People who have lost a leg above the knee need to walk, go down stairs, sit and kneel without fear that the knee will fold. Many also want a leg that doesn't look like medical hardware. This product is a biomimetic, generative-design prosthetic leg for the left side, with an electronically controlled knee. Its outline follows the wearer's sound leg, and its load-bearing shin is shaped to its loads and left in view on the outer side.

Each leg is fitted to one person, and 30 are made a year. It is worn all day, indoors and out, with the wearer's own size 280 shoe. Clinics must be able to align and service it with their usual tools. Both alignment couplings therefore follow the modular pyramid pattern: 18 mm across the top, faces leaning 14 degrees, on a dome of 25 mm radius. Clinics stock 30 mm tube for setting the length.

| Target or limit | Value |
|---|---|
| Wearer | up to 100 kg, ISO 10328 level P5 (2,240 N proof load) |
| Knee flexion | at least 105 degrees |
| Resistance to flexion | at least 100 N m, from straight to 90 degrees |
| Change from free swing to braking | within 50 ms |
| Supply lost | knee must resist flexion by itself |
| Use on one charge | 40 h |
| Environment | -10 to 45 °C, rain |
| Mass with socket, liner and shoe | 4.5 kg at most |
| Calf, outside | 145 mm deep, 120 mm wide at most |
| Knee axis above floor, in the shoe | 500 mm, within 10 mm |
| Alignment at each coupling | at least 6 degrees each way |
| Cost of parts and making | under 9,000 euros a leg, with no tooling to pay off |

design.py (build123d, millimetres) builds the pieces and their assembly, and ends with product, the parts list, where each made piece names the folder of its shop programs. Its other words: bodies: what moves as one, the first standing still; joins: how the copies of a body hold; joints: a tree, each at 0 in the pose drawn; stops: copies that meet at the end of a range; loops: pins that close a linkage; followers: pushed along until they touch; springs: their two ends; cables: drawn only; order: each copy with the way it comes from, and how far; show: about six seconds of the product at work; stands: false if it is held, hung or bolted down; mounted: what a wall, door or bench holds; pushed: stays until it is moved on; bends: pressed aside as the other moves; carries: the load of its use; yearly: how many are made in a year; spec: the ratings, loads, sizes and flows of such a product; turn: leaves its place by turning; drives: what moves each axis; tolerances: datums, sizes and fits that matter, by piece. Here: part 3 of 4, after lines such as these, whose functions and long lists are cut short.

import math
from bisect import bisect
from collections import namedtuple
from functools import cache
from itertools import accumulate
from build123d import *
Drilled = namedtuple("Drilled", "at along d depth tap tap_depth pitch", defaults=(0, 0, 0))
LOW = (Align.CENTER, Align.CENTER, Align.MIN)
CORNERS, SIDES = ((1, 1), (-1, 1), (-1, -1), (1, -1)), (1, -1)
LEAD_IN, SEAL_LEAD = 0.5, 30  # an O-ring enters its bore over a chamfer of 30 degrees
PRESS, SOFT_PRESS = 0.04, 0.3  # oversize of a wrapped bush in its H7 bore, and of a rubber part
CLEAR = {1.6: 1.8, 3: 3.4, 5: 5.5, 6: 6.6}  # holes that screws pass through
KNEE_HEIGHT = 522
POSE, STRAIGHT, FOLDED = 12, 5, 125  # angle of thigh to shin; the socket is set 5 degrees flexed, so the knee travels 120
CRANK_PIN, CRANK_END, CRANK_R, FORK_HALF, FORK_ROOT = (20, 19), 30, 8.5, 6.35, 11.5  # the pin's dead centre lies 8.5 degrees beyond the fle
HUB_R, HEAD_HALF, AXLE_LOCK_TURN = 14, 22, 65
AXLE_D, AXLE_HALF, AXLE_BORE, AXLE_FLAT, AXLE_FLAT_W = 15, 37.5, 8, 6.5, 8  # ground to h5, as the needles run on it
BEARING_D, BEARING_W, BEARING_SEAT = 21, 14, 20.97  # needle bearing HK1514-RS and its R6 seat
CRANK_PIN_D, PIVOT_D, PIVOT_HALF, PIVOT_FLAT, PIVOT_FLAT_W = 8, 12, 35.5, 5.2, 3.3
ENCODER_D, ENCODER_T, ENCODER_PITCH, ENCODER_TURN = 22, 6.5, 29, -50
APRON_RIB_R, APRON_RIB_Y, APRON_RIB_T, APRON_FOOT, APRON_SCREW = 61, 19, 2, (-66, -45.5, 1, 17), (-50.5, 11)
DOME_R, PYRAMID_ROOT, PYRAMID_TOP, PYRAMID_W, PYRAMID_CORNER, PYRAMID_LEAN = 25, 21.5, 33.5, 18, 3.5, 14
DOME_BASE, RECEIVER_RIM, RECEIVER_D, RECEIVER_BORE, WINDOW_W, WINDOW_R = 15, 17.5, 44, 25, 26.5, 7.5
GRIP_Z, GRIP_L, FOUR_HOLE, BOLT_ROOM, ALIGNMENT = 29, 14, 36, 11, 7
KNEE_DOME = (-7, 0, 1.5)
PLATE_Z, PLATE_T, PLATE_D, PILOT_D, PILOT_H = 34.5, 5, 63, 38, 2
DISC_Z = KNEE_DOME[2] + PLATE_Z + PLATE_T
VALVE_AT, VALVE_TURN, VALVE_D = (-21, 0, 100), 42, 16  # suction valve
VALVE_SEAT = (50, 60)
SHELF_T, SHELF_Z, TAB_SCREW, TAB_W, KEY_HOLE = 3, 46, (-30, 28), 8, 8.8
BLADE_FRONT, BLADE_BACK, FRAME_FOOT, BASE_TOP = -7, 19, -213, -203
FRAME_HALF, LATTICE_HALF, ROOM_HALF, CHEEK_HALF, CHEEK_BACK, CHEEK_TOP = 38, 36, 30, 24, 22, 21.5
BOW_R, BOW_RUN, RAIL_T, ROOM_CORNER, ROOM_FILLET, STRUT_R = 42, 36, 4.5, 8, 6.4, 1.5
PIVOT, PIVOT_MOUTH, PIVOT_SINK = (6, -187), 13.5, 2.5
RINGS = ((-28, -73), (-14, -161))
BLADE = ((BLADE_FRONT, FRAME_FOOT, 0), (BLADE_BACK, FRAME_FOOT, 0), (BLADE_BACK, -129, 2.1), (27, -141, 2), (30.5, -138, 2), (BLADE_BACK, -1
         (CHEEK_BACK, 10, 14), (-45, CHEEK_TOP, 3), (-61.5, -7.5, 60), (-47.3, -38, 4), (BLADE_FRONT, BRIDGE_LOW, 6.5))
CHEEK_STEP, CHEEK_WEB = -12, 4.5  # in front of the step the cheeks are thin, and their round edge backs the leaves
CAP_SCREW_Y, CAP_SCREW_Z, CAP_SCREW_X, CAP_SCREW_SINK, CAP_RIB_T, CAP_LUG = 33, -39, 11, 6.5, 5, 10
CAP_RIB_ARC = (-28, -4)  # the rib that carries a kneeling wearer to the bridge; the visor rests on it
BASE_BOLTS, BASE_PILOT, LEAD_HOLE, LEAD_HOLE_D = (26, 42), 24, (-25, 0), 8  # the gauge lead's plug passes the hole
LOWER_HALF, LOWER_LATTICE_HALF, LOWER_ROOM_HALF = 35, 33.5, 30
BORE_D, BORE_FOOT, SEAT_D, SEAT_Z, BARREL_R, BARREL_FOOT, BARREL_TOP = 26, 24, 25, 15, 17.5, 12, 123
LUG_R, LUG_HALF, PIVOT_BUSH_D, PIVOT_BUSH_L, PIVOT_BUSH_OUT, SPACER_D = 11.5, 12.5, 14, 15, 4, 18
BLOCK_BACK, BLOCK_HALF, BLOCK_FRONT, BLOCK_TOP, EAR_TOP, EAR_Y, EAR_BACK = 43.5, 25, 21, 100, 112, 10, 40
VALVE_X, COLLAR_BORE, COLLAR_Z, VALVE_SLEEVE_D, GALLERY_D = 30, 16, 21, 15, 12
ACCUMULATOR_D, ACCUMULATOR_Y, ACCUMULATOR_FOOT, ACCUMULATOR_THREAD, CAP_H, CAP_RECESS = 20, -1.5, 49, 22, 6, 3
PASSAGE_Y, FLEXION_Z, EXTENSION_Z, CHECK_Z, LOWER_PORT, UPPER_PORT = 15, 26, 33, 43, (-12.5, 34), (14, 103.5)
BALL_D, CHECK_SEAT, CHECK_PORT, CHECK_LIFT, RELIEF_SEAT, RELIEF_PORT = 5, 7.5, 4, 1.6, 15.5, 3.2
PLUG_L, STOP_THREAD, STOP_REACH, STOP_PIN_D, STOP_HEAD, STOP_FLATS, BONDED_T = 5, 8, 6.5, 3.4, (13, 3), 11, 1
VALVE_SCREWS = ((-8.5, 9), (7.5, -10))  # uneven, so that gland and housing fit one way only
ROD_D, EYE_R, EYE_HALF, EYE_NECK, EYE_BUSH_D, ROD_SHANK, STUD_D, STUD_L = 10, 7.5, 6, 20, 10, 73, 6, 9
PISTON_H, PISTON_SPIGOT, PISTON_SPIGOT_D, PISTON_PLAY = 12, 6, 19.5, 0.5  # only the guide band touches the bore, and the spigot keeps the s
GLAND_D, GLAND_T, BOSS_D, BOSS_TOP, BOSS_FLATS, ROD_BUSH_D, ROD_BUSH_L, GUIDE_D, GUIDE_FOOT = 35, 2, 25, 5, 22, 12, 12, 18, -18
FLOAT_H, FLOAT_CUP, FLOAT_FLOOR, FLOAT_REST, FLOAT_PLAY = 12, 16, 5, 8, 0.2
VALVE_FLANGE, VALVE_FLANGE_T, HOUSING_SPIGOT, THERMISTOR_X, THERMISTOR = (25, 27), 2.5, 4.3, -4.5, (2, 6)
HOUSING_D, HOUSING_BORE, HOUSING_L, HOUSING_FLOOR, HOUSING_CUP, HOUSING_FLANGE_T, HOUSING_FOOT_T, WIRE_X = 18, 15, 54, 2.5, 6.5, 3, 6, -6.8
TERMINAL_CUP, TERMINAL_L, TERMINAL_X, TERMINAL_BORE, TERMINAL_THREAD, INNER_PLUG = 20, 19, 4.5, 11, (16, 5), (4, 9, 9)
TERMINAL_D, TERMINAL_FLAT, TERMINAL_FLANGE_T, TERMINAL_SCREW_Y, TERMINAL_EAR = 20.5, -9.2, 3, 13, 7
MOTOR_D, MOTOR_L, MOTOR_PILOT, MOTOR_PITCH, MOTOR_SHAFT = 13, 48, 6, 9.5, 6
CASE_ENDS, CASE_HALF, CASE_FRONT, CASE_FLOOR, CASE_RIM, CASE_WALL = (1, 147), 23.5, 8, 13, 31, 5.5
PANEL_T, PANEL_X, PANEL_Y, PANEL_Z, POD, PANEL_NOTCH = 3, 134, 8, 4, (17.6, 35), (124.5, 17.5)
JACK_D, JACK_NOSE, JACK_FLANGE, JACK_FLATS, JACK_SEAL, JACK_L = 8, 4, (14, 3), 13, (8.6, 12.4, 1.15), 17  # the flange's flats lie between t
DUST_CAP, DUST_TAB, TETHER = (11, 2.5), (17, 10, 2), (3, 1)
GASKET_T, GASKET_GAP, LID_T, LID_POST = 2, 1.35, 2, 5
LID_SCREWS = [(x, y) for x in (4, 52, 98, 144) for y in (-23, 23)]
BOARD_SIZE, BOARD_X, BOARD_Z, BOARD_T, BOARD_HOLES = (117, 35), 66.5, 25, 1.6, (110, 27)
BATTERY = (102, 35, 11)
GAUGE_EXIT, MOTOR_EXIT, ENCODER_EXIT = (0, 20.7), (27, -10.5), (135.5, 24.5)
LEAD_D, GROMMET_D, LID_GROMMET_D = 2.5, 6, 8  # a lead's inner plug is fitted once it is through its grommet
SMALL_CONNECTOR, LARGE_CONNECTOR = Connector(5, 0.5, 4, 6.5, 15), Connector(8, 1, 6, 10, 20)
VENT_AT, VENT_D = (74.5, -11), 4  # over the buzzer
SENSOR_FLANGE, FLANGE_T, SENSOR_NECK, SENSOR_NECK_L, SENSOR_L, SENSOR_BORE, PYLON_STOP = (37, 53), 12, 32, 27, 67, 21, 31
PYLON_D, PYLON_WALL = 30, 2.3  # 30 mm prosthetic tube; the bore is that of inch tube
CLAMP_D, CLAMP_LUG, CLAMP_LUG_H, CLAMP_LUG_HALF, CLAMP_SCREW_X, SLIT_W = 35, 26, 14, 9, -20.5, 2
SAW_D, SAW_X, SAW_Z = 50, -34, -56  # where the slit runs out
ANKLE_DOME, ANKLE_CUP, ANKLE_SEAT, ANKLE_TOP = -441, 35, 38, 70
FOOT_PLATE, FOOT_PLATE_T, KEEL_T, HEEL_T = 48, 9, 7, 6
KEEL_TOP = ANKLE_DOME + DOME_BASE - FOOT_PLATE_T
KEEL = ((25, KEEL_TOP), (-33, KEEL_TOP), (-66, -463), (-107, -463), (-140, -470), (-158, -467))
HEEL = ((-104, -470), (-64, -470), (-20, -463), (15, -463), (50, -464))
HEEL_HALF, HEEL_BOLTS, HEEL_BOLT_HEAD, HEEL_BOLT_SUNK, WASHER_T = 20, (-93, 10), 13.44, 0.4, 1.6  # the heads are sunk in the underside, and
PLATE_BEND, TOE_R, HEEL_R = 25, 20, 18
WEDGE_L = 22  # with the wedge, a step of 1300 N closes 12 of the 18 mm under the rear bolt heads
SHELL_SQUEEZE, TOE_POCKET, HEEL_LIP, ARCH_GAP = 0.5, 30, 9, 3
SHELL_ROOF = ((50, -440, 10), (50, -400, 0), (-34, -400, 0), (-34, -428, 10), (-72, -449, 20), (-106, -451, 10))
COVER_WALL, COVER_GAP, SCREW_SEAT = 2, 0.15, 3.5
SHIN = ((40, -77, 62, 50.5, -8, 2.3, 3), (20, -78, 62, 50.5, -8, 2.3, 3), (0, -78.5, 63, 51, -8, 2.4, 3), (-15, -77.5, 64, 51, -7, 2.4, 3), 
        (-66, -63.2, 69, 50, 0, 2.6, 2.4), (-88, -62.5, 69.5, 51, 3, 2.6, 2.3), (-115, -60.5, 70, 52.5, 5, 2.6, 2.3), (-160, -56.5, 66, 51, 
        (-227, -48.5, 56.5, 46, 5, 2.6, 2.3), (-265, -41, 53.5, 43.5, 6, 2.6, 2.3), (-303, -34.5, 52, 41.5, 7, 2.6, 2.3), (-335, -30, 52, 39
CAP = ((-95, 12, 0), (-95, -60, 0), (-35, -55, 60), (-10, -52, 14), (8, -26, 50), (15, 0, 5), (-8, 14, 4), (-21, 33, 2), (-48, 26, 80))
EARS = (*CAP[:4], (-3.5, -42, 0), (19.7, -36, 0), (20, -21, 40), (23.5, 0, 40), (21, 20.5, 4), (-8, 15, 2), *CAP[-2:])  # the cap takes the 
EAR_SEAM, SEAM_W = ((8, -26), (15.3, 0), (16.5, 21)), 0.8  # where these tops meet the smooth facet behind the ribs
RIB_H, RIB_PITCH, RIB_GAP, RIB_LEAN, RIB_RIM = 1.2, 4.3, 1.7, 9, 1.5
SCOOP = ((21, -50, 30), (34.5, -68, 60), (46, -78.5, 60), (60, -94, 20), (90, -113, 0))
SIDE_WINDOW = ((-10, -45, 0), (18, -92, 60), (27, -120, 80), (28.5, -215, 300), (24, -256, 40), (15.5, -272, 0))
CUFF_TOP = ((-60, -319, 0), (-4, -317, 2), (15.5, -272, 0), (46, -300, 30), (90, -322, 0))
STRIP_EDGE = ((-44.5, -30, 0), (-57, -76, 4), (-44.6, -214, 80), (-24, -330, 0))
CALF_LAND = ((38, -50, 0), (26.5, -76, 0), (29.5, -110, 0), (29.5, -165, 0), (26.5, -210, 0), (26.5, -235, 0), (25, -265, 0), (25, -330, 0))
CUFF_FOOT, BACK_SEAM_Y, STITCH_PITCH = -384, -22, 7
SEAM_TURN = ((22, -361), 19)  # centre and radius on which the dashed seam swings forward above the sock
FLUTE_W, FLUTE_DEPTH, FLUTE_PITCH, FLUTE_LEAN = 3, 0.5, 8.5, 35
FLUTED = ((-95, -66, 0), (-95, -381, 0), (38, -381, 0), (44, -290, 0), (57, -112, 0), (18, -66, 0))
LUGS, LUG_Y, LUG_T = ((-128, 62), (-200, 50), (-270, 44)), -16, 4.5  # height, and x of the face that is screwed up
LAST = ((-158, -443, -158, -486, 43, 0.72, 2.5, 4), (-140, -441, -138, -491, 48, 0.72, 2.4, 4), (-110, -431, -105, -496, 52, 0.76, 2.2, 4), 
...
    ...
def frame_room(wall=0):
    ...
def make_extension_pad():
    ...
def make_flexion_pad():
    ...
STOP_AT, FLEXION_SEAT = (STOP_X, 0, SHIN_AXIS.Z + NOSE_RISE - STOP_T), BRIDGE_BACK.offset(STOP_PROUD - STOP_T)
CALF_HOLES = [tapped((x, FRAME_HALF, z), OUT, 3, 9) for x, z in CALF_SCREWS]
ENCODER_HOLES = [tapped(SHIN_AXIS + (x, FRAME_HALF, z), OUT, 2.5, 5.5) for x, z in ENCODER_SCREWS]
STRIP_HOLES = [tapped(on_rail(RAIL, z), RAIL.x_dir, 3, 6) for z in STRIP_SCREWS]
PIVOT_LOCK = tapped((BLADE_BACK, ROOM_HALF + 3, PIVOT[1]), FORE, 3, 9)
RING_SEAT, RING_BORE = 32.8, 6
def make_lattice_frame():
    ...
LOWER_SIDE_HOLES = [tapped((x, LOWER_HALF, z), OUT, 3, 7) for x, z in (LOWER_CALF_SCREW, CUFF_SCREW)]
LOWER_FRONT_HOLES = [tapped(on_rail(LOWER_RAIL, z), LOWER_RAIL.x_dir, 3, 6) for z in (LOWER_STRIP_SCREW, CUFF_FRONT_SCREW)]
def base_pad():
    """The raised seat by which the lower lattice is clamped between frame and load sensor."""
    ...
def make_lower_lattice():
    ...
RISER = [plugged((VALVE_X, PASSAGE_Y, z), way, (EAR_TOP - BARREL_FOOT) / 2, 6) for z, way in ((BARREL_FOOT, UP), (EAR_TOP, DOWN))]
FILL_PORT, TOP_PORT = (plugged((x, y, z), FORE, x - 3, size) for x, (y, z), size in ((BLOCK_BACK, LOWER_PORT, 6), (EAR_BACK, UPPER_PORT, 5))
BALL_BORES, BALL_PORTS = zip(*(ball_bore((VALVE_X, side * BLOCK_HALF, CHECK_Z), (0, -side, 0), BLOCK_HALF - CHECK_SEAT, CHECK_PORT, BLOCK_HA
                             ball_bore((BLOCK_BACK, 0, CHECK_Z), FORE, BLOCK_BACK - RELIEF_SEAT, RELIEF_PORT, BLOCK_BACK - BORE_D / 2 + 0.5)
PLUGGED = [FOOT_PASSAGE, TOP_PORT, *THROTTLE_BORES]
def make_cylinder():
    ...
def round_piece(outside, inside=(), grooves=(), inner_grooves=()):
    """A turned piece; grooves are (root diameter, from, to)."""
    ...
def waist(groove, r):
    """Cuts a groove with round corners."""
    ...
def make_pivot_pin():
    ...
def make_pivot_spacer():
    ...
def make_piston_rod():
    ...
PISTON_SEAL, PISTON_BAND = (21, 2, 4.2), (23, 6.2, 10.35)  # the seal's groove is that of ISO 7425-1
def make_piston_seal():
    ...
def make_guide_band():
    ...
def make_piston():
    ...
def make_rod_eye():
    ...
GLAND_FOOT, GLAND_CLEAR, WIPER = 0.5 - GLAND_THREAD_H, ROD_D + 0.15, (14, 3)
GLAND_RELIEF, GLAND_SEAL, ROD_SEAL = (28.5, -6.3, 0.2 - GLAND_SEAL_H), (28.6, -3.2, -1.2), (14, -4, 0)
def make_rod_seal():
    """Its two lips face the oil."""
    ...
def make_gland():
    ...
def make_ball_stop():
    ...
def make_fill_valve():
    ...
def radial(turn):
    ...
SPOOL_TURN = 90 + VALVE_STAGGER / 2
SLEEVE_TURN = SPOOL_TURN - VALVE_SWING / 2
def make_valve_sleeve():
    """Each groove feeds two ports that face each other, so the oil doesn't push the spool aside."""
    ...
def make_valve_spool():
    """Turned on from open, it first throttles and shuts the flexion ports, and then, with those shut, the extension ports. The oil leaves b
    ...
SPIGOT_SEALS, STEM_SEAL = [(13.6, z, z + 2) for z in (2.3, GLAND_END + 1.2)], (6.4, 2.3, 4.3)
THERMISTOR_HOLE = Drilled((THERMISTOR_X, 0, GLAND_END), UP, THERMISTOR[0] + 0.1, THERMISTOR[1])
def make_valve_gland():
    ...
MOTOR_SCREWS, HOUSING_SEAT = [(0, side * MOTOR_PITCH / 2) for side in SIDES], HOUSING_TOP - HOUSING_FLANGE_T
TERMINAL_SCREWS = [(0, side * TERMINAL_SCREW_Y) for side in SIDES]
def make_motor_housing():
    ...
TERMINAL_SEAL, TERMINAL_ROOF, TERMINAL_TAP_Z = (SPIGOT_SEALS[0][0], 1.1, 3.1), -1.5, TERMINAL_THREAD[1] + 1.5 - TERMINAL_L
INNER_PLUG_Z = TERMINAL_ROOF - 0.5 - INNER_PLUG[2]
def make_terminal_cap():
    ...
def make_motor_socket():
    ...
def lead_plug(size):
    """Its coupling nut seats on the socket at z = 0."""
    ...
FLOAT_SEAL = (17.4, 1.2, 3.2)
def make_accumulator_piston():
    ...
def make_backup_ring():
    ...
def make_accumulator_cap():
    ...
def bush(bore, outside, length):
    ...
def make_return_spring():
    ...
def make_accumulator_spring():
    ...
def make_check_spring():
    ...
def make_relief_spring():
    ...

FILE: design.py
def make_gearmotor():
    with BuildPart() as part:
        revolve(half_section(((MOTOR_D, -MOTOR_L), (MOTOR_D, -41), (MOTOR_D - 0.6, -41), (MOTOR_D - 0.6, -20), (MOTOR_D, -20), (MOTOR_D, 0), (MOTOR_PILOT - 0.02, 0), (MOTOR_PILOT - 0.02, 1.5))))
        add([peg((0, 0, -8), UP, 3.06, 10), *(peg((*p, 0), DOWN, 1.6, 3.5) for p in MOTOR_SCREWS)], mode=Mode.SUBTRACT)
    return part.part


def make_gearmotor_shaft():
    with BuildPart() as part:
        add(peg((0, 0, -7.9), UP, 3, MOTOR_SHAFT + 7.9))
        add([block(x, x + 2, -2, 2, 2, 10) for x in (1, -3)], mode=Mode.SUBTRACT)
    return part.part


# ================================================================ electronics
def in_case(x, z, y=0):
    return CASE_PLANE.to_local_coords(Vector(x, y, z))


def case_plan(wall=0):
    x0, x1, y, r = CASE_ENDS[0] + wall, CASE_ENDS[1] - wall, CASE_HALF - wall, max(3.5 - wall, 1)
    return blend((x0, -y, r), (x1, -y, r), (x1, y, r), (x0, y, r))


EAR_FACE, EAR_INSERT = ROOM_HALF - 0.15, 29
CASE_EXITS = [((CASE_ENDS[0], *GAUGE_EXIT), FORE), ((ENCODER_EXIT[0], -CASE_HALF, ENCODER_EXIT[1]), OUT)]
GROMMET_WALL = 2


def make_case():
    with BuildPart() as part:
        extrude(Plane.XY.offset(CASE_FRONT) * case_plan(), CASE_RIM - CASE_FRONT)
        add([peg((x, y, CASE_FRONT), UP, LID_POST, CASE_RIM + GASKET_GAP - CASE_FRONT) for x, y in LID_SCREWS])
        add(CASE_PLANE.to_local_coords(frame_room(0.8)), mode=Mode.INTERSECT)
        extrude(Pos(PANEL_X, 0, PANEL_Z) * rounded(*POD, 5), CASE_FLOOR - PANEL_Z)
        for x, z in RINGS:
            at = in_case(x, z)
            ear = Solid.extrude(Plane.XZ.offset(-40) * blend((at.X - 4.5, 20, 0), (at.X + 4.5, 20, 0), (at.X + 4.5, at.Z + 4.5, 4.5), (at.X - 4.5, at.Z + 4.5, 4.5)), (0, -80, 0))
            add((ear & CASE_PLANE.to_local_coords(frame_room(ROOM_HALF - EAR_FACE))) - block(-10, 200, -CASE_HALF - 0.3, CASE_HALF + 0.3, CASE_RIM, 60))
            for side in SIDES:
                add([peg((at.X, side * 40, at.Z), (0, -side, 0), 4, 40 - CASE_HALF)], mode=Mode.SUBTRACT)
        extrude(Plane.XY.offset(CASE_FLOOR) * case_plan(CASE_WALL), 40, mode=Mode.SUBTRACT)
        extrude(Pos(PANEL_X, 0, PANEL_Z + PANEL_T) * rounded(JACK_FLATS + 0.4, 2 * PANEL_Y + JACK_FLANGE[0] + 1, 3), CASE_FLOOR, mode=Mode.SUBTRACT)
        for x, y in BOARD_SCREWS:
            add(block(BOARD_X + x - 3.5, BOARD_X + x + 3.5, *sorted((y * 0.75, y * 1.4)), CASE_FLOOR - 0.5, BOARD_Z))
            add(peg((BOARD_X + x, y, BOARD_Z), DOWN, 1.7, 9), mode=Mode.SUBTRACT)
        add([peg((x, y, CASE_RIM + GASKET_GAP), DOWN, 1.7, 8.5) for x, y in LID_SCREWS], mode=Mode.SUBTRACT)
        add([peg((PANEL_X, y, 0), UP, d, CASE_FLOOR) for y, d in ((PANEL_Y, 7.2), (-PANEL_Y, JACK_D + 0.2))], mode=Mode.SUBTRACT)
        for at, out in CASE_EXITS:
            inward = -Vector(out)
            add([peg(Vector(at) - inward, inward, GROMMET_D, CASE_WALL + 2), peg(Vector(at) + inward * GROMMET_WALL, inward, GROMMET_D + 3, CASE_WALL - GROMMET_WALL + 0.5)], mode=Mode.SUBTRACT)
    return part.part


def make_case_lid():
    with BuildPart() as part:
        extrude(case_plan(), LID_T)
        add([peg((x, y, 0), UP, LID_POST + 0.6, LID_T) for x, y in LID_SCREWS])
        for spots, d in ((LID_SCREWS, 2.6), ([MOTOR_EXIT], LID_GROMMET_D), ([VENT_AT], VENT_D)):
            with Locations(*spots):
                Hole(d / 2, 5)
    return part.part


def make_case_gasket():
    with BuildPart() as part:
        with BuildSketch():
            add(case_plan())
            add(case_plan(CASE_WALL), mode=Mode.SUBTRACT)
            with Locations(*LID_SCREWS):
                Circle(LID_POST / 2 + 0.2, mode=Mode.SUBTRACT)
        extrude(amount=GASKET_T)
    return part.part


BOARD_CORNER, BOARD_HOLE_D, BOARD_NOTCH = 2, 2.4, (9, 6)


def make_control_board():
    with BuildPart() as part:
        with BuildSketch():
            RectangleRounded(*BOARD_SIZE, BOARD_CORNER)
            with Locations(*BOARD_SCREWS):
                Circle(BOARD_HOLE_D / 2, mode=Mode.SUBTRACT)
            with Locations((-BOARD_SIZE[0] / 2, 0)):
                RectangleRounded(2 * BOARD_NOTCH[0], BOARD_NOTCH[1], BOARD_CORNER, mode=Mode.SUBTRACT)
        extrude(amount=BOARD_T)
    return part.part


def make_battery():
    with BuildPart() as part:
        Box(*BATTERY, align=LOW)
        fillet(part.edges().filter_by(Axis.X), 3)
    return part.part


def make_battery_pad():
    with BuildPart() as part:
        Box(80, 22, 1.5, align=LOW)
    return part.part


def make_grommet(hole):
    """Its bore grips the lead."""
    flange, lip = hole + 2.5, 1.2
    return round_piece(((hole - 1, -GROMMET_WALL - lip), (hole + 1.4, -GROMMET_WALL), (hole, -GROMMET_WALL), (hole, 0), (flange, 0), (flange, lip)), ((LEAD_D - 0.3, -GROMMET_WALL - lip), (LEAD_D - 0.3, lip)))


def make_dust_cap():
    """Its origin is the socket's mouth. A strap ties it to a ring on the socket's nose, and its tab stands off the shin."""
    (d, t), (reach, width, rise), (strap, thin) = DUST_CAP, DUST_TAB, TETHER
    loop = ((d / 2 - 1, -1.5, 0), (d / 2 + 4, -1.5, 1.9), (d / 2 + 4, t, 1.9), (d / 2 - 1, t, 0), (d / 2 - 1, t - thin, 0), (d / 2 + 4 - thin, t - thin, 0.9), (d / 2 + 4 - thin, thin - 1.5, 0.9), (d / 2 - 1, thin - 1.5, 0))
    with BuildPart() as part:
        add(round_piece(((5, -5), (5.6 + SOFT_PRESS, -4), (5.6 + SOFT_PRESS, 0), (d, 0), (d, t))))
        add([ring(JACK_D, d, -1.5, thin - 1.5), across(blend(*loop), -strap / 2)])
        add(across(blend((0, 0.5, 0), (0, t, 0), (-d / 2, t, 5), (-reach, t + rise, 0.8), (-reach, rise, 0.8), (-d / 2, 0.5, 5)), -width / 2))
    return part.part


def make_charging_socket():
    (d, t), (groove_in, groove_out, depth) = JACK_FLANGE, JACK_SEAL
    with BuildPart() as part:
        add(round_piece(((6.5, -JACK_L), (6.5, 5 - JACK_L), (10, 5 - JACK_L), (10, -PANEL_T - t), (d, -PANEL_T - t), (d, -PANEL_T), (JACK_D, -PANEL_T), (JACK_D, JACK_NOSE))))
        add([peg((0, 0, JACK_NOSE), DOWN, 5.6, 9), ring(groove_in, groove_out, -PANEL_T - depth, -PANEL_T)], mode=Mode.SUBTRACT)
        Box(JACK_FLATS, 50, 50, mode=Mode.INTERSECT)
    return part.part


def make_switch():
    with BuildPart() as part:
        add(round_piece(((9.5, -14), (9.5, -PANEL_T), (7, -PANEL_T), (7, 3), (4, 3), (4, 8))))
        add([block(x, x + 1.5, -0.3, 0.3, -19.1, -14) for x in (-3, 1.5)])
    return part.part


ENCODER_SOCKET = Rot(0, 0, 100 - ENCODER_TURN) * Plane((ENCODER_D / 2 + 1, 0, ENCODER_T / 2 + 0.5), z_dir=BACK).location


def make_knee_encoder():
    with BuildPart() as part:
        with BuildSketch():
            SlotCenterToCenter(ENCODER_PITCH, 6.5)
        extrude(amount=2)
        Cylinder(ENCODER_D / 2, ENCODER_T, align=LOW)
        add(ENCODER_SOCKET * peg((0, 0, -2), UP, SMALL_CONNECTOR.thread, SMALL_CONNECTOR.nose + 2))
        Cylinder(8, 4, align=LOW, mode=Mode.SUBTRACT)
        with GridLocations(ENCODER_PITCH, 1, 2, 1):
            Hole(1.4, 5)
    return part.part


GAUGE_Z, GAUGE_SOCKET_Z, GAUGE_SOCKET_H = -(FLANGE_T + SENSOR_NECK_L) / 2, -SENSOR_NECK_L - 1, 8


def make_gauge_socket():
    with BuildPart() as part:
        with BuildSketch(Plane.XY.offset(GAUGE_SOCKET_Z)):
            SlotCenterPoint((-CLAMP_D / 2, 0), LEAD_HOLE, 8)
            Circle(CLAMP_D / 2, mode=Mode.SUBTRACT)
        extrude(amount=-GAUGE_SOCKET_H)
        add(peg((*LEAD_HOLE, GAUGE_SOCKET_Z), UP, SMALL_CONNECTOR.thread, SMALL_CONNECTOR.nose))
    return part.part


def make_strain_gauge():
    with BuildPart() as part:
        revolve(half_section(((SENSOR_NECK + 1.6, -4), (SENSOR_NECK + 1.6, 4)), ((SENSOR_NECK, -4), (SENSOR_NECK, 4))), revolution_arc=40)
    return part.part

# ================================================================ pylon and foot
# The load sensor's origin is the face of its flange, and its pilot runs through the lower lattice into the frame; below its gauge waist it is the pylon's clamp
SENSOR_BLANK, CLAMP_BORE, LUG_TOP, SENSOR_PILOT_H = 62, PYLON_D + 0.05, CLAMP_LUG_H - SENSOR_L, FRAME_FOOT - SENSOR_TOP + 2
FLANGE_LAND, FLANGE_REBATE = LOWER_ROOM_HALF - ROOM_FILLET - 0.1, 1  # the flange's ends are relieved for the lattice's fillets
SENSOR = (((SENSOR_BLANK, -SENSOR_L), (SENSOR_BLANK, 0), (BASE_PILOT - 0.05, 0), (BASE_PILOT - 0.05, SENSOR_PILOT_H - LEAD_IN), (BASE_PILOT - 1, SENSOR_PILOT_H)),
          ((CLAMP_BORE + 1, -SENSOR_L), (CLAMP_BORE, LEAD_IN - SENSOR_L), (CLAMP_BORE, -PYLON_STOP), (SENSOR_BORE, -PYLON_STOP), (SENSOR_BORE, SENSOR_PILOT_H)))
CLAMP_WAIST, SENSOR_WAIST, WAIST_R = (CLAMP_D, LUG_TOP, -FLANGE_T), (SENSOR_NECK, -SENSOR_NECK_L, -FLANGE_T), 3
CLAMP_SCREW_Z = CLAMP_LUG_H / 2 - SENSOR_L
CLAMP_HOLES = [Drilled((CLAMP_SCREW_X, -CLAMP_LUG_HALF, CLAMP_SCREW_Z), IN, CLEAR[5], CLAMP_LUG_HALF - 1), tapped((CLAMP_SCREW_X, CLAMP_LUG_HALF, CLAMP_SCREW_Z), OUT, 5, CLAMP_LUG_HALF + 3)]


def clamp_plan():
    with BuildSketch() as plan:
        add(blend((0, -CLAMP_LUG_HALF, 0), (0, CLAMP_LUG_HALF, 0), (-CLAMP_LUG, CLAMP_LUG_HALF, 2), (-CLAMP_LUG, -CLAMP_LUG_HALF, 2)))
        Circle(CLAMP_D / 2 + 0.5)
        fillet(plan.vertices().filter_by_position(Axis.X, -17, -13), 2.1)
    return plan.sketch


def make_load_sensor():
    with BuildPart() as part:
        add(round_piece(*SENSOR))
        waist(CLAMP_WAIST, WAIST_R)
        waist(SENSOR_WAIST, WAIST_R)
        for plan, z0, z1 in ((base_pad(), -FLANGE_T - 1, 1), (clamp_plan(), -SENSOR_L, LUG_TOP + WAIST_R)):
            extrude(Plane.XY.offset(z0) * (rounded(80, 80, 1) - plan), z1 - z0, mode=Mode.SUBTRACT)
        add(across(blend((-90, -100, 0), (SAW_X + SAW_D / 2, -100, 0), (SAW_X + SAW_D / 2, SAW_Z + SAW_D / 2, SAW_D / 2), (-90, SAW_Z + SAW_D / 2, 0)), -SLIT_W / 2), mode=Mode.SUBTRACT)
        add([block(-30, 30, y, y + 10, -FLANGE_REBATE, 1) for y in (FLANGE_LAND, -FLANGE_LAND - 10)], mode=Mode.SUBTRACT)
        drill(*CLAMP_HOLES, *(Drilled((x, y, 0), DOWN, CLEAR[6], FLANGE_T + 0.3) for x, y in BASE_HOLES))
    return part.part


PYLON_L = PYLON_TOP - PYLON_FOOT
PYLON = pin_profile(PYLON_D, 0, PYLON_L), ((PYLON_D - 2 * PYLON_WALL, 0), (PYLON_D - 2 * PYLON_WALL, PYLON_L))


def make_pylon():
    return round_piece(*PYLON)


ANKLE_WINDOW_TOP = PYRAMID_TOP + 2
ANKLE_RECEIVER = ((*RECEIVER_NOSE, (RECEIVER_D, ANKLE_SEAT), (ANKLE_CUP, ANKLE_SEAT + 8), (ANKLE_CUP, ANKLE_TOP - 1), (ANKLE_CUP - 2, ANKLE_TOP)),
                  ((RECEIVER_BORE, RECEIVER_RIM), (RECEIVER_BORE, ANKLE_SEAT), (PYLON_D + 0.1, ANKLE_SEAT), (PYLON_D + 0.1, ANKLE_TOP - LEAD_IN), (PYLON_D + 1.1, ANKLE_TOP)))


def make_ankle_receiver():
    return receiver(*ANKLE_RECEIVER, ANKLE_WINDOW_TOP)


FOOT_TAPS = [tapped((x, y, DOME_BASE), DOWN, 6, FOOT_PLATE_T + 2) for x, y in FOUR_HOLES]


def foot_plate_plan():
    return rounded(FOOT_PLATE, FOOT_PLATE, 6)


def make_foot_pyramid():
    with BuildPart() as part:
        extrude(Plane.XY.offset(DOME_BASE) * foot_plate_plan(), -FOOT_PLATE_T)
        add(pyramid())
        drill(*FOOT_TAPS)
    return part.part


def leaf(top, thickness, half, end_r):
    """A bowed carbon plate, from the corners of its upper face."""
    under = [(x, z - thickness) for x, z in top]
    corners = [(*p, 0 if k in (0, len(top) - 1) else PLATE_BEND) for line in (top, under[::-1]) for k, p in enumerate(line)]
    x0, x1 = sorted((top[0][0], top[-1][0]))
    with BuildPart() as part:
        add(across(blend(*corners), -half))
        extrude(blend((x0, -half, end_r[0]), (x1, -half, end_r[1]), (x1, half, end_r[1]), (x0, half, end_r[0])), -520, mode=Mode.INTERSECT)
    return part.part


HEEL_HOLES = [(HEEL_BOLTS[0], side * HEEL_BOLTS[1]) for side in SIDES]
HEEL_BOLT_Z = HEEL[0][1] - HEEL_T + HEEL_BOLT_SUNK


def make_keel_plate():
    with BuildPart() as part:
        add(leaf(KEEL, KEEL_T, FOOT_PLATE / 2, (TOE_R, 6)))
        add([peg((x, y, -400), DOWN, CLEAR[6], 100) for x, y in FOUR_HOLES + HEEL_HOLES], mode=Mode.SUBTRACT)
    return part.part


def make_heel_plate():
    with BuildPart() as part:
        add(leaf(HEEL, HEEL_T, HEEL_HALF, (5, HEEL_R)))
        sink = half_section(((HEEL_BOLT_HEAD + 2, -1), (CLEAR[6], (HEEL_BOLT_HEAD - CLEAR[6]) / 2), (CLEAR[6], HEEL_T)))
        add([Pos(x, y, HEEL_BOLT_Z) * Solid.revolve(sink, 360, Axis.Z) for x, y in HEEL_HOLES], mode=Mode.SUBTRACT)
    return part.part


def make_heel_wedge():
    with BuildPart() as part:
        extrude(rounded(WEDGE_L, 2 * HEEL_HALF, 3), KEEL_TOP - KEEL_T - HEEL[2][1] + SOFT_PRESS)
    return part.part


def under(z):
    return block(-250, 150, -100, 100, -600, z)


def shell_room():
    """The room for the spring foot, drawn from the plates' own corners."""
    (_, ball, toe, tip), (front, bend, arch, seat, end) = KEEL[2:], HEEL
    jaw = tip[0] + TOE_POCKET
    jaw_z = toe[1] + (ball[1] - toe[1]) * (jaw - toe[0]) / (ball[0] - toe[0])
    sole = [*((x, z - KEEL_T, r) for (x, z), r in ((tip, 0), (toe, PLATE_BEND), (ball, PLATE_BEND))), (*front, 0),
            *((x, z - HEEL_T - gap, 0) for (x, z), gap in ((front, 0), (bend, 0), (arch, ARCH_GAP), (seat, 0), (end, 0)))]
    lip = [(end[0], end[1] - SHELL_SQUEEZE, 0), (end[0] - HEEL_LIP, end[1] - SHELL_SQUEEZE, 1), (end[0] - HEEL_LIP, end[1] + 3, 3)]
    pocket = [(x, z - SHELL_SQUEEZE, r) for (x, z), r in (((jaw, jaw_z), 5), (toe, PLATE_BEND), (tip, 0))]
    keel, heel = FOOT_PLATE / 2, HEEL_HALF - SHELL_SQUEEZE
    half = ((tip[0], keel - SHELL_SQUEEZE, TOE_R), (jaw, keel - SHELL_SQUEEZE, 0), (ball[0], keel + 0.5, 0), (KEEL[0][0], keel + 0.5, 0), (end[0] - HEEL_R - 1, heel, 0), (end[0], heel, HEEL_R))
    return across(blend(*sole, *lip, *SHELL_ROOF, *pocket)) & Solid.extrude(blend(*half, *((x, -y, r) for x, y, r in half[::-1])), (0, 0, -520))


def make_foot_shell():
    with BuildPart() as part:
        add(foot(FOOT, UPPER_T + SOCK_T) & under(SHELL_TOP))
        add(shell_room(), mode=Mode.SUBTRACT)
    return part.part


def make_sock():
    with BuildPart() as part:
        add(foot(FOOT, UPPER_T) & under(SOCK_TOP))
        ribs = [Pos(14, 0) * Rot(0, 0, a) * block(20, 70, -0.7, 0.7, -412, -370) for a in range(-122, 123, 7)]
        add(ribs, mode=Mode.SUBTRACT)
        add(foot(FOOT, UPPER_T + 0.6) & under(SOCK_TOP))
        add(foot(FOOT, UPPER_T + SOCK_T), mode=Mode.SUBTRACT)
    return part.part


def grooves(lines, width=STITCH_W):
    with BuildSketch() as seams:
        add([stroke(line, width) for line in lines])
    return across(seams.sketch)


def make_shoe_upper():
    with BuildPart() as part:
        add(foot(LAST) & across(above(WELT, -300)))
        add(grooves(STITCHING) - foot(LAST, STITCH_DEPTH), mode=Mode.SUBTRACT)
        add(grooves(LACES, LACE_W) & foot(LAST, -LACE_H))
        add(grooves([PIPING], PIPING_W) & foot(LAST, -LACE_H))
        add([Pos(x, side * y, z) * Rot(-side * 42, -28, 0) * block(-6, 6, -6, 6, -3, 4) for x, y, z in LACE_GUIDES for side in SIDES])
        add(peg(Vector(DIAL_AT) - Vector(DIAL_WAY).normalized() * 6, DIAL_WAY, DIAL_D + 6, 10))
        add(across(blend(*HEEL_LOOP), -7) - across(drawn_in(HEEL_LOOP, 2.5)))
        add(across(blend((-42, -362, 0), (-44, -345, 0), (-41.5, -345, 0), (-38, -362, 0)), -6))
        add(across(blend(*COLLAR)) - block(-50, -38, -6, 6, -360, -340), mode=Mode.SUBTRACT)
        add(foot(LAST, UPPER_T), mode=Mode.SUBTRACT)
    return part.part


@cache
def sole_block(wall=0):
    """The sole's plan, flaring toward the ground."""
    rims = []
    for z, narrow in ((-520, wall - 0.5), (-452, wall + 3)):
        points = [Vector(-52 + (x + 52) * (1 - narrow * (0.3 if x < 0 else 1.4) / 147), y * (1 - narrow / 52), z) for x, y in SOLE_PLAN]
        rims.append(Wire([Edge.make_spline(points + [Vector(p.X, -p.Y, z) for p in points[-2:0:-1]], periodic=True)]))
    return Solid.make_loft(rims)


def make_shoe_midsole():
    with BuildPart() as part:
        add(sole_block() & across(blend(*WELT, *TREAD_TOP[::-1])))
        add(foot(LAST, UPPER_T), mode=Mode.SUBTRACT)
        add(grooves(MIDSOLE_LINES, 2) - sole_block(1.2), mode=Mode.SUBTRACT)
    return part.part


def make_shoe_outsole():
    with BuildPart() as part:
        add(sole_block(-0.6) & across(blend(*TREAD_TOP, *GROUND[::-1])))
        tread = blend(*((x, z + 4.5, r) for x, z, r in GROUND), (105, -530, 0), (-210, -530, 0))
        for x in TREAD_CUTS:
            add(across(tread & blend((x - TREAD_W / 2, -540, 0), (x + TREAD_W / 2, -540, 0), (x + TREAD_W / 2, -460, 0), (x - TREAD_W / 2, -460, 0))), mode=Mode.SUBTRACT)
        add([across(tread, y - 2, y + 2) & block(x0, x1, -60, 60, -540, -450) for y in (-20, 20) for x0, x1 in ((-180, -39), (10, 80))], mode=Mode.SUBTRACT)
    return part.part


def make_shoe_dial():
    with BuildPart() as part:
        add(round_piece(((DIAL_D - 4, 0), (DIAL_D - 4, 1), (DIAL_D, 1.5), (DIAL_D, 5.5), (DIAL_D - 4, 7.5), (20, 7.5), (19, 6.5), (10, 7.5))))
        with PolarLocations(DIAL_D / 2 + 0.5, 24):
            Cylinder(1.1, 10, align=LOW, mode=Mode.SUBTRACT)
    return part.part


# ================================================================ shin covers
def region(*corners):
    """A side outline, drawn in by half the gap that parts two covers."""
    return drawn_in(corners, COVER_GAP)


def boss(at, way, d, length=30):
    """A boss from a frame's face out into a cover's wall."""
    return peg(at, way, d, length) & limb(SHIN, 1)


def stitches(z0, z1, y):
    """A dashed seam down the back."""
    return Compound([block(30, 80, y - 1.2, y, z, z + 4) for z in range(z0, z1, STITCH_PITCH)]) - limb(SHIN, 0.6)


def flutes(z0, z1, x0, x1, y0, y1, run_out=None):
    """The shallow grooves that slope down to the back of the shin, within a box; past a cover's edge they run out into one field."""
    slope = math.tan(math.radians(FLUTE_LEAN))
    bands = Sketch([stroke(((-100, z + 100 * slope), (100, z - 100 * slope)), FLUTE_W) for z in (CUFF_FOOT - 20 + k * FLUTE_PITCH for k in range(43))])
    return across((bands + run_out) & (blend(*FLUTED) & blend((x0, z0, 0), (x1, z0, 0), (x1, z1, 0), (x0, z1, 0))), y0, y1) - limb(SHIN, FLUTE_DEPTH)


def make_knee_cap():
    rib_zone = drawn_in(CAP, RIB_RIM)
    slope = math.tan(math.radians(RIB_LEAN))
    rib = Pos(SHIN_AXIS.X, SHIN_AXIS.Z) * blend((0, 0, 0), *((*turned_by((-100, 0), angle), 0) for angle in CAP_RIB_ARC)) - blend(*BLADE)
    lugs = [block(CHEEK_STEP - CAP_LUG, CHEEK_STEP, *sorted((side * (CHEEK_HALF + CHEEK_WEB + 0.3), side * 60)), CAP_SCREW_Z - CAP_LUG / 2, CAP_SCREW_Z + CAP_LUG / 2) for side in SIDES]
    holes = [peg((CHEEK_STEP, side * CAP_SCREW_Y, CAP_SCREW_Z), FORE, d, depth) for side in SIDES for d, depth in ((4, 4), (CLEAR[3], CAP_LUG + 1))]
    gaps = Sketch([stroke(((-100, z - 100 * slope), (30, z + 30 * slope)), RIB_GAP) for z in (-48 + k * RIB_PITCH for k in range(20))]) & rib_zone
    with BuildPart() as part:
        add(limb(SHIN, -RIB_H) & across(region(*CAP)))
        add(across(gaps), mode=Mode.SUBTRACT)
        add(limb(SHIN) & across(drawn_in(EARS, COVER_GAP + 0.1)))
        add(across(stroke(EAR_SEAM, SEAM_W)) - limb(SHIN, FLUTE_DEPTH), mode=Mode.SUBTRACT)
        add(limb(SHIN, COVER_WALL) - [across(rib, -CAP_RIB_T / 2), *(lug - holes for lug in lugs)], mode=Mode.SUBTRACT)
    return part.part


STRIP_SEATS = [(h.at, h.along) for h in (*STRIP_HOLES, LOWER_FRONT_HOLES[0])]
CALF_SEATS = [(h.at, h.along) for h in (*CALF_HOLES, LOWER_SIDE_HOLES[0])]
CUFF_SEATS = [(h.at, h.along) for h in (LOWER_SIDE_HOLES[1], LOWER_FRONT_HOLES[1])]
LUG_SEATS = [((x + 0.5, LUG_Y, z), FORE) for z, x in LUGS]


def screw_down(seats, d):
    """Bosses that stand on the frame, each with a countersunk M3 screw."""
    add([boss(at, -Vector(inward), d) for at, inward in seats])
    add([countersink(Vector(at) - Vector(inward) * SCREW_SEAT, inward, SCREW_SEAT + 1) for at, inward in seats], mode=Mode.SUBTRACT)


def beyond(line, x):
    """All on one side of a line of corners that runs downward."""
    return blend(*line, (x, line[-1][1], 0), (x, line[0][1], 0))


def shin_field():
    """The side outline of all that lies between knee cap, scoop and cuff."""
    return region((-95, -60, 0), *EARS[2:6], *SCOOP, *CUFF_TOP[::-1], (-95, CUFF_TOP[0][1], 0))


def shifted(line, x):
    return [(u + x, z, r) for u, z, r in line]


def make_shin_strip():
    with BuildPart() as part:
        add(limb(SHIN) & across(shin_field() & beyond(shifted(STRIP_EDGE, -COVER_GAP), -100)))
        add(limb(SHIN, COVER_WALL), mode=Mode.SUBTRACT)
        screw_down(STRIP_SEATS, 9)
        x, y = PANEL_NOTCH
        extrude(CASE_PLANE * blend((x, -50, 0), (x + 40, -50, 0), (x + 40, y, 0), (x, y, 8)), CASE_FLOOR, both=True, mode=Mode.SUBTRACT)
        add(flutes(-330, 0, -80, -20, -60, 60, beyond(shifted(STRIP_EDGE, FLUTE_W), 100)), mode=Mode.SUBTRACT)
    return part.part


def make_calf_cover():
    with BuildPart() as part:
        add(limb(SHIN) & across(shin_field() & beyond(shifted(STRIP_EDGE, COVER_GAP), 100), BACK_SEAM_Y + COVER_GAP, 100))
        add(block(-100, 25, -100, 3, -400, 0), mode=Mode.SUBTRACT)
        extrude(Plane.YZ * beyond(CALF_LAND, 0), -100, mode=Mode.SUBTRACT)
        add(limb(SHIN, COVER_WALL), mode=Mode.SUBTRACT)
        screw_down(CALF_SEATS, 10)
        add([block(x, 80, BACK_SEAM_Y + 0.5, LUG_Y + 6, z - 5, z + 5) & limb(SHIN, 1) for z, x in LUGS])
        add([countersink((x + SCREW_SEAT + 0.5, LUG_Y, z), FORE, SCREW_SEAT + 2) for z, x in LUGS], mode=Mode.SUBTRACT)
        add(flutes(-330, 0, -80, 80, 5, 60, beyond(shifted(STRIP_EDGE, -1), -100)), mode=Mode.SUBTRACT)
    return part.part


def make_side_cover():
    window = blend((-100, SIDE_WINDOW[0][1], 0), *SIDE_WINDOW, (-4, -330, 0), (-100, -330, 0))
    with BuildPart() as part:
        add(limb(SHIN) & across(shin_field() - window - blend((-100, -46, 0), (-9, -46, 0), (-9, 0, 0), (-100, 0, 0)), -100, BACK_SEAM_Y - COVER_GAP))
        add(stitches(-290, -104, BACK_SEAM_Y - 1.4), mode=Mode.SUBTRACT)
        add(limb(SHIN, COVER_WALL), mode=Mode.SUBTRACT)
        add([block(x - LUG_T, x, -50, LUG_Y + 4.2, z - 5, z + 5) & limb(SHIN, 1.2) - (block(0, 80, BACK_SEAM_Y - 0.3, 0, z - 6, z + 6) - limb(SHIN, COVER_WALL + 0.3)) for z, x in LUGS])
        add([peg((x, LUG_Y, z), FORE, 4, 7) for z, x in LUGS], mode=Mode.SUBTRACT)
        add(flutes(-330, 0, 0, 80, -60, -5, Pos(-1, 0) * window), mode=Mode.SUBTRACT)
    return part.part


def make_ankle_cuff():
    centre, r = SEAM_TURN
    dashes = Sketch([stroke([tuple(Vector(centre) + radial(-turn - run) * r) for run in (0, 12)], 1.2) for turn in range(6, 90, 21)])
    with BuildPart() as part:
        add(limb(SHIN) & across(region(*CUFF_TOP, (90, CUFF_FOOT, 0), (-60, CUFF_FOOT, 0))))
        add(stitches(centre[1] + 1, -300, BACK_SEAM_Y), mode=Mode.SUBTRACT)
        add(across(dashes, -60, 0) - limb(SHIN, 0.9), mode=Mode.SUBTRACT)
        add(limb(SHIN, COVER_WALL), mode=Mode.SUBTRACT)
        screw_down(CUFF_SEATS, 8)
        add(flutes(-400, -260, -80, 80, -60, 60), mode=Mode.SUBTRACT)
    return part.part


# ================================================================ standard parts
def screw(d, length, head, key):
    """head: (diameter, z) upward from the shank; key: across flats, depth."""
    top = head[-1][1]
    with BuildPart() as part:
        revolve(half_section(((0.77 * d, -length), (d, 0.12 * d - length), *head)))
        with BuildSketch(Plane.XY.offset(top)):
            RegularPolygon(key[0] / 2, 6, major_radius=False)
        extrude(amount=-key[1], mode=Mode.SUBTRACT)
    return part.part


def cap_screw(d, length):
    head, key = {1.6: (3, 1.5), 2.5: (4.5, 2), 3: (5.5, 2.5), 4: (7, 3), 5: (8.5, 4), 6: (10, 5)}[d]
    return screw(d, length, ((d, 0), (head, 0), (head, 0.9 * d), (0.91 * head, d)), (key, 0.55 * d))


def button_screw(length):
    return screw(6, length, ((6, 0), (10.5, 0), (10.5, 0.5), (9.5, 1.3), (7.6, 2.4), (5, 3.3)), (4, 2.1))


def set_screw(d, length):
    return screw(d, length, ((d, 0),), (d / 2, 0.39 * length))


def countersunk_screw(d, length):
    return screw(d, length, ((d, -0.62 * d), (2.24 * d, 0)), (2 * d / 3, 0.43 * d))


def make_tapping_screw():
    return round_piece(((0.4, -9.5), (2.2, -7.7), (2.2, 0), (4.2, 0), (4.2, 1.05), (2.8, 1.8)))


def nut(d, flats, height):
    with BuildPart() as part:
        with BuildSketch():
            RegularPolygon(flats / 2, 6, major_radius=False)
            Circle(d / 2, mode=Mode.SUBTRACT)
        extrude(amount=height)
    return part.part


def make_insert():
    return round_piece(((4, -4), (4, 0)), ((3, -4), (3, 0)))


def o_ring(bore, cord):
    return Torus((bore + cord) / 2, cord / 2)


# ================================================================ places
def spot(at, way):
    """Puts a piece's z axis along way."""
    return Plane(at, z_dir=way).location


def mouth(hole, proud=0):
    """Puts a screw on the mouth of its hole, or that far out from it."""
    return spot(Vector(hole[0]) - Vector(hole[1]) * proud, -Vector(hole[1]))


def middle(groove):
    return Pos(0, 0, (groove[1] + groove[2]) / 2)


AT_THIGH = Pos(0, 0, KNEE_HEIGHT)
AT_SHIN = AT_THIGH * Rot(0, -POSE, 0)
AT_DOME = AT_THIGH * Pos(KNEE_DOME)
AT_DISC = AT_THIGH * Pos(KNEE_DOME[0], 0, DISC_Z)
AT_HEAD, AT_VISOR = AT_THIGH * Pos(THIGH_AXIS), AT_SHIN * Pos(SHIN_AXIS)
AT_CRANK = AT_HEAD * Pos(CRANK_PIN[0], 0, CRANK_PIN[1]) * Rot(-90, 0, 0)
AT_AXLE = AT_HEAD * Rot(0, AXLE_LOCK_TURN, 0) * Rot(-90, 0, 0)
AT_KNEE = AT_VISOR * Rot(-90, 0, 0)
AT_ENCODER = AT_KNEE * Pos(0, 0, FRAME_HALF) * Rot(0, 0, ENCODER_TURN)
AT_PIVOT = AT_SHIN * Pos(PIVOT[0], 0, PIVOT[1]) * Rot(90, 0, 0)
AT_DAMPER = AT_SHIN * Pos(PIVOT[0], 0, PIVOT[1]) * Rot(0, DAMPER_LEAN, 0)
AT_PISTON, AT_GLAND, AT_EYE = (AT_DAMPER * Pos(0, 0, z) for z in (PISTON_Z, BARREL_TOP, DAMPER_L))
AT_VALVE, AT_VALVE_GLAND, AT_MOTOR = (AT_DAMPER * Pos(VALVE_X, 0, z) for z in (0, BARREL_FOOT, MOTOR_Z))
AT_FLOAT, AT_CAP = (AT_VALVE * Pos(0, ACCUMULATOR_Y, z) for z in (FLOAT_Z, BLOCK_TOP - CAP_H))
AT_CASE = AT_SHIN * CASE_PLANE.location
AT_BOARD = AT_CASE * Pos(BOARD_X, 0, BOARD_Z)
AT_LID = AT_CASE * Pos(0, 0, CASE_RIM + GASKET_GAP)
AT_SWITCH, AT_JACK = (AT_CASE * Pos(PANEL_X, y, PANEL_Z) * Rot(180, 0, 0) for y in (PANEL_Y, -PANEL_Y))
AT_SENSOR, AT_ANKLE = (AT_SHIN * Pos(0, 0, z) for z in (SENSOR_TOP, ANKLE_DOME))
AT_TERMINAL = AT_MOTOR * Pos(0, 0, -HOUSING_L)
AT_MOTOR_SOCKET = AT_TERMINAL * Pos(TERMINAL_X, 0, -TERMINAL_L)
AT_MOTOR_PLUG, AT_ENCODER_PLUG, AT_GAUGE_PLUG = AT_MOTOR_SOCKET * spot((0, 0, -2), DOWN), AT_ENCODER * ENCODER_SOCKET, AT_SENSOR * Pos(*LEAD_HOLE, GAUGE_SOCKET_Z)

if __name__ == "__main__":
    adapter_bolt, alignment_screw, plug, insert = button_screw(16), set_screw(8, GRIP_L), set_screw(5, PLUG_L), make_insert()
    m3_screw, cover_screw, tapping_screw, grommet = cap_screw(3, 8), countersunk_screw(3, 8), make_tapping_screw(), make_grommet(GROMMET_D)
    bearing, thrust_washer, long_m3_screw = bush(AXLE_D, BEARING_D, BEARING_W), make_thrust_washer(), cap_screw(3, 12)
    spacer, ball, check_spring, gauge = make_pivot_spacer(), Sphere(BALL_D / 2), make_check_spring(), make_strain_gauge()
    ball_stop, bonded_seal, washer = make_ball_stop(), bush(STOP_THREAD, STOP_HEAD[0], BONDED_T), bush(6.4, 12, WASHER_T)
    assembly = Compound(children=[
        AT_THIGH * make_socket(),  # Socket-1
        AT_THIGH * make_liner(),  # Liner-1
        AT_THIGH * spot(Vector(VALVE_AT) + VALVE_WAY * VALVE_SEAT[1], VALVE_WAY) * make_suction_valve(),  # Suction valve-1
        *[AT_THIGH * Pos(KNEE_DOME[0] + x, y, SOCKET_SEAT) * make_bolt_sleeve() for x, y in SOCKET_HOLES],  # Bolt sleeve
        AT_DISC * make_end_disc(),  # End disc-1
        AT_DOME * make_socket_receiver(),  # Socket receiver-1
        *[AT_DOME * spot((x, y, PLATE_Z), DOWN) * adapter_bolt for x, y in FOUR_HOLES],  # Adapter bolt
        *[AT_THIGH * Pos(KNEE_DOME[0] + x, y, SOCKET_SEAT) * adapter_bolt for x, y in SOCKET_HOLES],  # Adapter bolt
        *[AT_SHIN * spot((x, y, KEEL_TOP - KEEL_T), DOWN) * adapter_bolt for x, y in FOUR_HOLES],  # Adapter bolt
        *[at * spot(tip + way * GRIP_L, way) * alignment_screw for at in (AT_DOME, AT_ANKLE) for tip, way in GRIPS],  # Alignment screw
        AT_THIGH * make_thigh_shield(),  # Thigh shield-1
        AT_THIGH * make_knee_dome(),  # Knee dome-1
        *[AT_THIGH * spot((x, y, DISC_Z - 2 * SHELF_T), DOWN) * long_m3_screw for x, y in TAB_SCREWS],  # Shield screw
        AT_HEAD * make_knee_head(),  # Knee head-1
        AT_HEAD * make_knee_apron(),  # Knee apron-1
        *[AT_HEAD * Pos(x, y, APRON_FOOT[-1]) * long_m3_screw for x, y in APRON_SCREWS],  # Apron screw
        AT_VISOR * make_knee_visor(),  # Knee visor-1
        AT_AXLE * make_knee_axle(),  # Knee axle-1
        AT_HEAD * spot(AXLE_LOCK_WAY * (AXLE_FLAT + 6), AXLE_LOCK_WAY) * set_screw(6, 6),  # Axle screw-1
        AT_AXLE * Pos(0, 0, AXLE_HALF) * make_magnet_holder(),  # Magnet holder-1
        AT_AXLE * Pos(0, 0, AXLE_HALF + 0.5) * Cylinder(3, 3, align=LOW),  # Encoder magnet-1
        AT_CRANK * make_crank_pin(),  # Crank pin-1

        AT_HEAD * spot(CRANK_LOCK_AT + CRANK_LOCK_WAY * (CRANK_PIN_GROOVE[0] / 2 + 6), CRANK_LOCK_WAY) * set_screw(4, 6),  # Crank screw-1
        AT_SHIN * make_lattice_frame(),  # Lattice frame-1
        *[AT_VISOR * spot((0, s * CHEEK_HALF, 0), (0, s, 0)) * bearing for s in SIDES],  # Knee bearing
        *[AT_HEAD * spot((0, s * THRUST_Y, 0), (0, s, 0)) * thrust_washer for s in SIDES],  # Thrust washer
        AT_SHIN * FLEXION_SEAT.location * make_flexion_pad(),  # Flexion pad-1
        AT_SHIN * Pos(STOP_AT) * make_extension_pad(),  # Extension pad-1
        AT_ENCODER * make_knee_encoder(),  # Knee encoder-1
        *[at * lead_plug(SMALL_CONNECTOR) for at in (AT_ENCODER_PLUG, AT_GAUGE_PLUG)],  # Sensor plug
        *[AT_SHIN * mouth(h, 2) * cap_screw(2.5, 6) for h in ENCODER_HOLES],  # Encoder screw
        AT_PIVOT * make_pivot_pin(),  # Pivot pin-1
        *[AT_DAMPER * spot((0, s * LUG_HALF, 0), (0, s, 0)) * spacer for s in SIDES],  # Pivot spacer
        AT_SHIN * spot((PIVOT[0] + PIVOT_FLAT + 6, *PIVOT_LOCK.at[1:]), BACK) * set_screw(3, 6),  # Pivot screw-1
        AT_DAMPER * make_cylinder(),  # Cylinder-1
        *[AT_DAMPER * spot((0, s * (LUG_HALF + PIVOT_BUSH_OUT), 0), (0, -s, 0)) * bush(PIVOT_D, PIVOT_BUSH_D + PRESS, PIVOT_BUSH_L) for s in SIDES],  # Pivot bush
        *[AT_DAMPER * mouth(h) * plug for h in PLUGGED],  # Plug
        *[AT_DAMPER * mouth(h) * set_screw(6, PLUG_L) for h in RISER],  # Riser plug
        *[AT_VALVE * Pos(0, s * BALL_Y, CHECK_Z) * ball for s in SIDES],  # Check ball
        *[AT_VALVE * spot((0, s * CHECK_SPRING_Y, CHECK_Z), (0, s, 0)) * check_spring for s in SIDES],  # Check spring
        AT_DAMPER * Pos(RELIEF_BALL_X, 0, CHECK_Z) * ball,  # Relief ball-1
        AT_DAMPER * spot((RELIEF_SPRING_X, 0, CHECK_Z), BACK) * make_relief_spring(),  # Relief spring-1
        *[AT_DAMPER * mouth(h) * ball_stop for h in BALL_BORES],  # Ball stop
        *[AT_DAMPER * mouth(h) * bonded_seal for h in BALL_BORES],  # Bonded seal
        AT_DAMPER * mouth(FILL_PORT) * make_fill_valve(),  # Fill valve-1
        AT_DAMPER * Pos(0, 0, SEAT_Z) * make_return_spring(),  # Return spring-1
        AT_PISTON * make_piston(),  # Piston-1
        AT_PISTON * middle(PISTON_SEAL) * make_piston_seal(),  # Piston seal-1
        AT_PISTON * Pos(0, 0, PISTON_BAND[1] + 0.05) * make_guide_band(),  # Guide band-1
        AT_PISTON * Pos(0, 0, PISTON_H) * make_piston_rod(),  # Piston rod-1
        AT_EYE * make_rod_eye(),  # Rod eye-1
        AT_EYE * spot((0, -EYE_HALF, 0), IN) * bush(CRANK_PIN_D, EYE_BUSH_D + PRESS, 2 * EYE_HALF),  # Eye bush-1
        AT_GLAND * make_gland(),  # Gland-1
        AT_GLAND * Pos(0, 0, GUIDE_FOOT) * bush(ROD_D, ROD_BUSH_D + PRESS, ROD_BUSH_L),  # Rod bush-1
        AT_GLAND * middle(GLAND_SEAL) * o_ring(28.5, 1.5),  # Gland seal-1
        AT_GLAND * middle(ROD_SEAL) * make_rod_seal(),  # Rod seal-1
        AT_GLAND * Pos(0, 0, BOSS_TOP - WIPER[1]) * bush(ROD_D - 0.4, WIPER[0] + SOFT_PRESS, WIPER[1]),  # Wiper-1
        AT_VALVE * Rot(0, 0, SLEEVE_TURN) * make_valve_sleeve(),  # Valve sleeve-1
        AT_VALVE * Rot(0, 0, SPOOL_TURN) * make_valve_spool(),  # Valve spool-1
        AT_VALVE_GLAND * make_valve_gland(),  # Valve gland-1
        *[AT_VALVE_GLAND * middle(groove) * o_ring(13.5, 1.5) for groove in SPIGOT_SEALS],  # Valve gland seal
        AT_VALVE_GLAND * middle(STEM_SEAL) * o_ring(3.8, 1.5),  # Stem seal-1
        AT_VALVE_GLAND * Pos(THERMISTOR_HOLE.at) * Cylinder(THERMISTOR[0] / 2, THERMISTOR[1], align=LOW),  # Oil thermistor-1
        AT_MOTOR * make_motor_housing(),  # Motor housing-1
        AT_TERMINAL * make_terminal_cap(),  # Terminal cap-1
        AT_TERMINAL * middle(TERMINAL_SEAL) * o_ring(13.5, 1.5),  # Terminal seal-1
        *[AT_TERMINAL * spot((x, y, -TERMINAL_FLANGE_T), DOWN) * m3_screw for x, y in TERMINAL_SCREWS],  # Terminal screw
        AT_TERMINAL * Pos(TERMINAL_X, 0, INNER_PLUG_Z) * Box(*INNER_PLUG, align=LOW),  # Inner plug-1
        AT_MOTOR_SOCKET * make_motor_socket(),  # Motor socket-1
        AT_MOTOR_PLUG * lead_plug(LARGE_CONNECTOR),  # Motor plug-1
        AT_MOTOR * make_gearmotor(),  # Valve gearmotor-1
        AT_MOTOR * Rot(0, 0, SPOOL_TURN) * make_gearmotor_shaft(),  # Valve gearmotor shaft-1
        *[AT_MOTOR * Pos(x, y, HOUSING_FLOOR) * cap_screw(1.6, 5) for x, y in MOTOR_SCREWS],  # Motor screw
        *[AT_MOTOR * spot((x, y, HOUSING_SEAT), DOWN) * long_m3_screw for x, y in VALVE_SCREWS],  # Valve screw
        AT_FLOAT * make_accumulator_piston(),  # Accumulator piston-1
        AT_FLOAT * middle(FLOAT_SEAL) * o_ring(17.3, 1.5),  # Accumulator seal-1
        AT_FLOAT * Pos(0, 0, FLOAT_SEAL[2]) * make_backup_ring(),  # Back-up ring-1
        AT_FLOAT * Pos(0, 0, FLOAT_FLOOR) * make_accumulator_spring(),  # Accumulator spring-1
        AT_CAP * make_accumulator_cap(),  # Accumulator cap-1
        AT_CASE * make_case(),  # Electronics case-1
        AT_CASE * Pos(0, 0, CASE_RIM) * make_case_gasket(),  # Case gasket-1
        AT_LID * make_case_lid(),  # Case lid-1
        *[at * Cylinder(VENT_D, 0.3, align=LOW) for at in (AT_LID * Pos(*VENT_AT, LID_T), AT_CAP * Pos(0, 0, CAP_H))],  # Vent membrane
        AT_CASE * Pos(BOARD_X, 0, CASE_FLOOR) * make_battery(),  # Battery-1
        AT_CASE * Pos(BOARD_X, 0, CASE_FLOOR + BATTERY[2]) * make_battery_pad(),  # Battery pad-1
        AT_BOARD * make_control_board(),  # Control board-1
        *[AT_BOARD * Pos(x, y, BOARD_T) * tapping_screw for x, y in BOARD_SCREWS],  # Board screw
        *[AT_LID * Pos(x, y, LID_T) * tapping_screw for x, y in LID_SCREWS],  # Lid screw
        *[AT_CASE * spot(at, way) * grommet for at, way in CASE_EXITS],  # Grommet
        AT_LID * Pos(*MOTOR_EXIT, LID_T) * make_grommet(LID_GROMMET_D),  # Lid grommet-1
        AT_SWITCH * make_switch(),  # Power switch-1
        AT_SWITCH * nut(7, 10, 2),  # Switch nut-1
        AT_JACK * make_charging_socket(),  # Charging socket-1
        AT_JACK * Pos(0, 0, -PANEL_T - JACK_SEAL[2] / 2) * o_ring(9, 1.5),  # Socket seal-1
        AT_JACK * nut(JACK_D, 10, 2),  # Socket nut-1
        AT_JACK * Pos(0, 0, JACK_NOSE) * Rot(0, 0, -90) * make_dust_cap(),  # Dust cap-1
        *[AT_SHIN * spot((x, s * RING_SEAT, z), (0, s, 0)) * m3_screw for x, z in RINGS for s in SIDES],  # Case screw
        AT_SENSOR * make_load_sensor(),  # Load sensor-1
        *[AT_SENSOR * Pos(0, 0, GAUGE_Z) * Rot(0, 0, a - 20) * gauge for a in (180, 0)],  # Strain gauge
        AT_SENSOR * make_gauge_socket(),  # Gauge socket-1
        AT_SHIN * make_lower_lattice(),  # Lower lattice-1
        *[AT_SENSOR * spot((x, y, -FLANGE_T), DOWN) * cap_screw(6, 30) for x, y in BASE_HOLES],  # Base bolt
        AT_SENSOR * mouth(CLAMP_HOLES[0]) * cap_screw(5, 16),  # Clamp screw-1
        AT_SHIN * Pos(0, 0, PYLON_FOOT) * make_pylon(),  # Pylon-1
        AT_ANKLE * make_ankle_receiver(),  # Ankle receiver-1
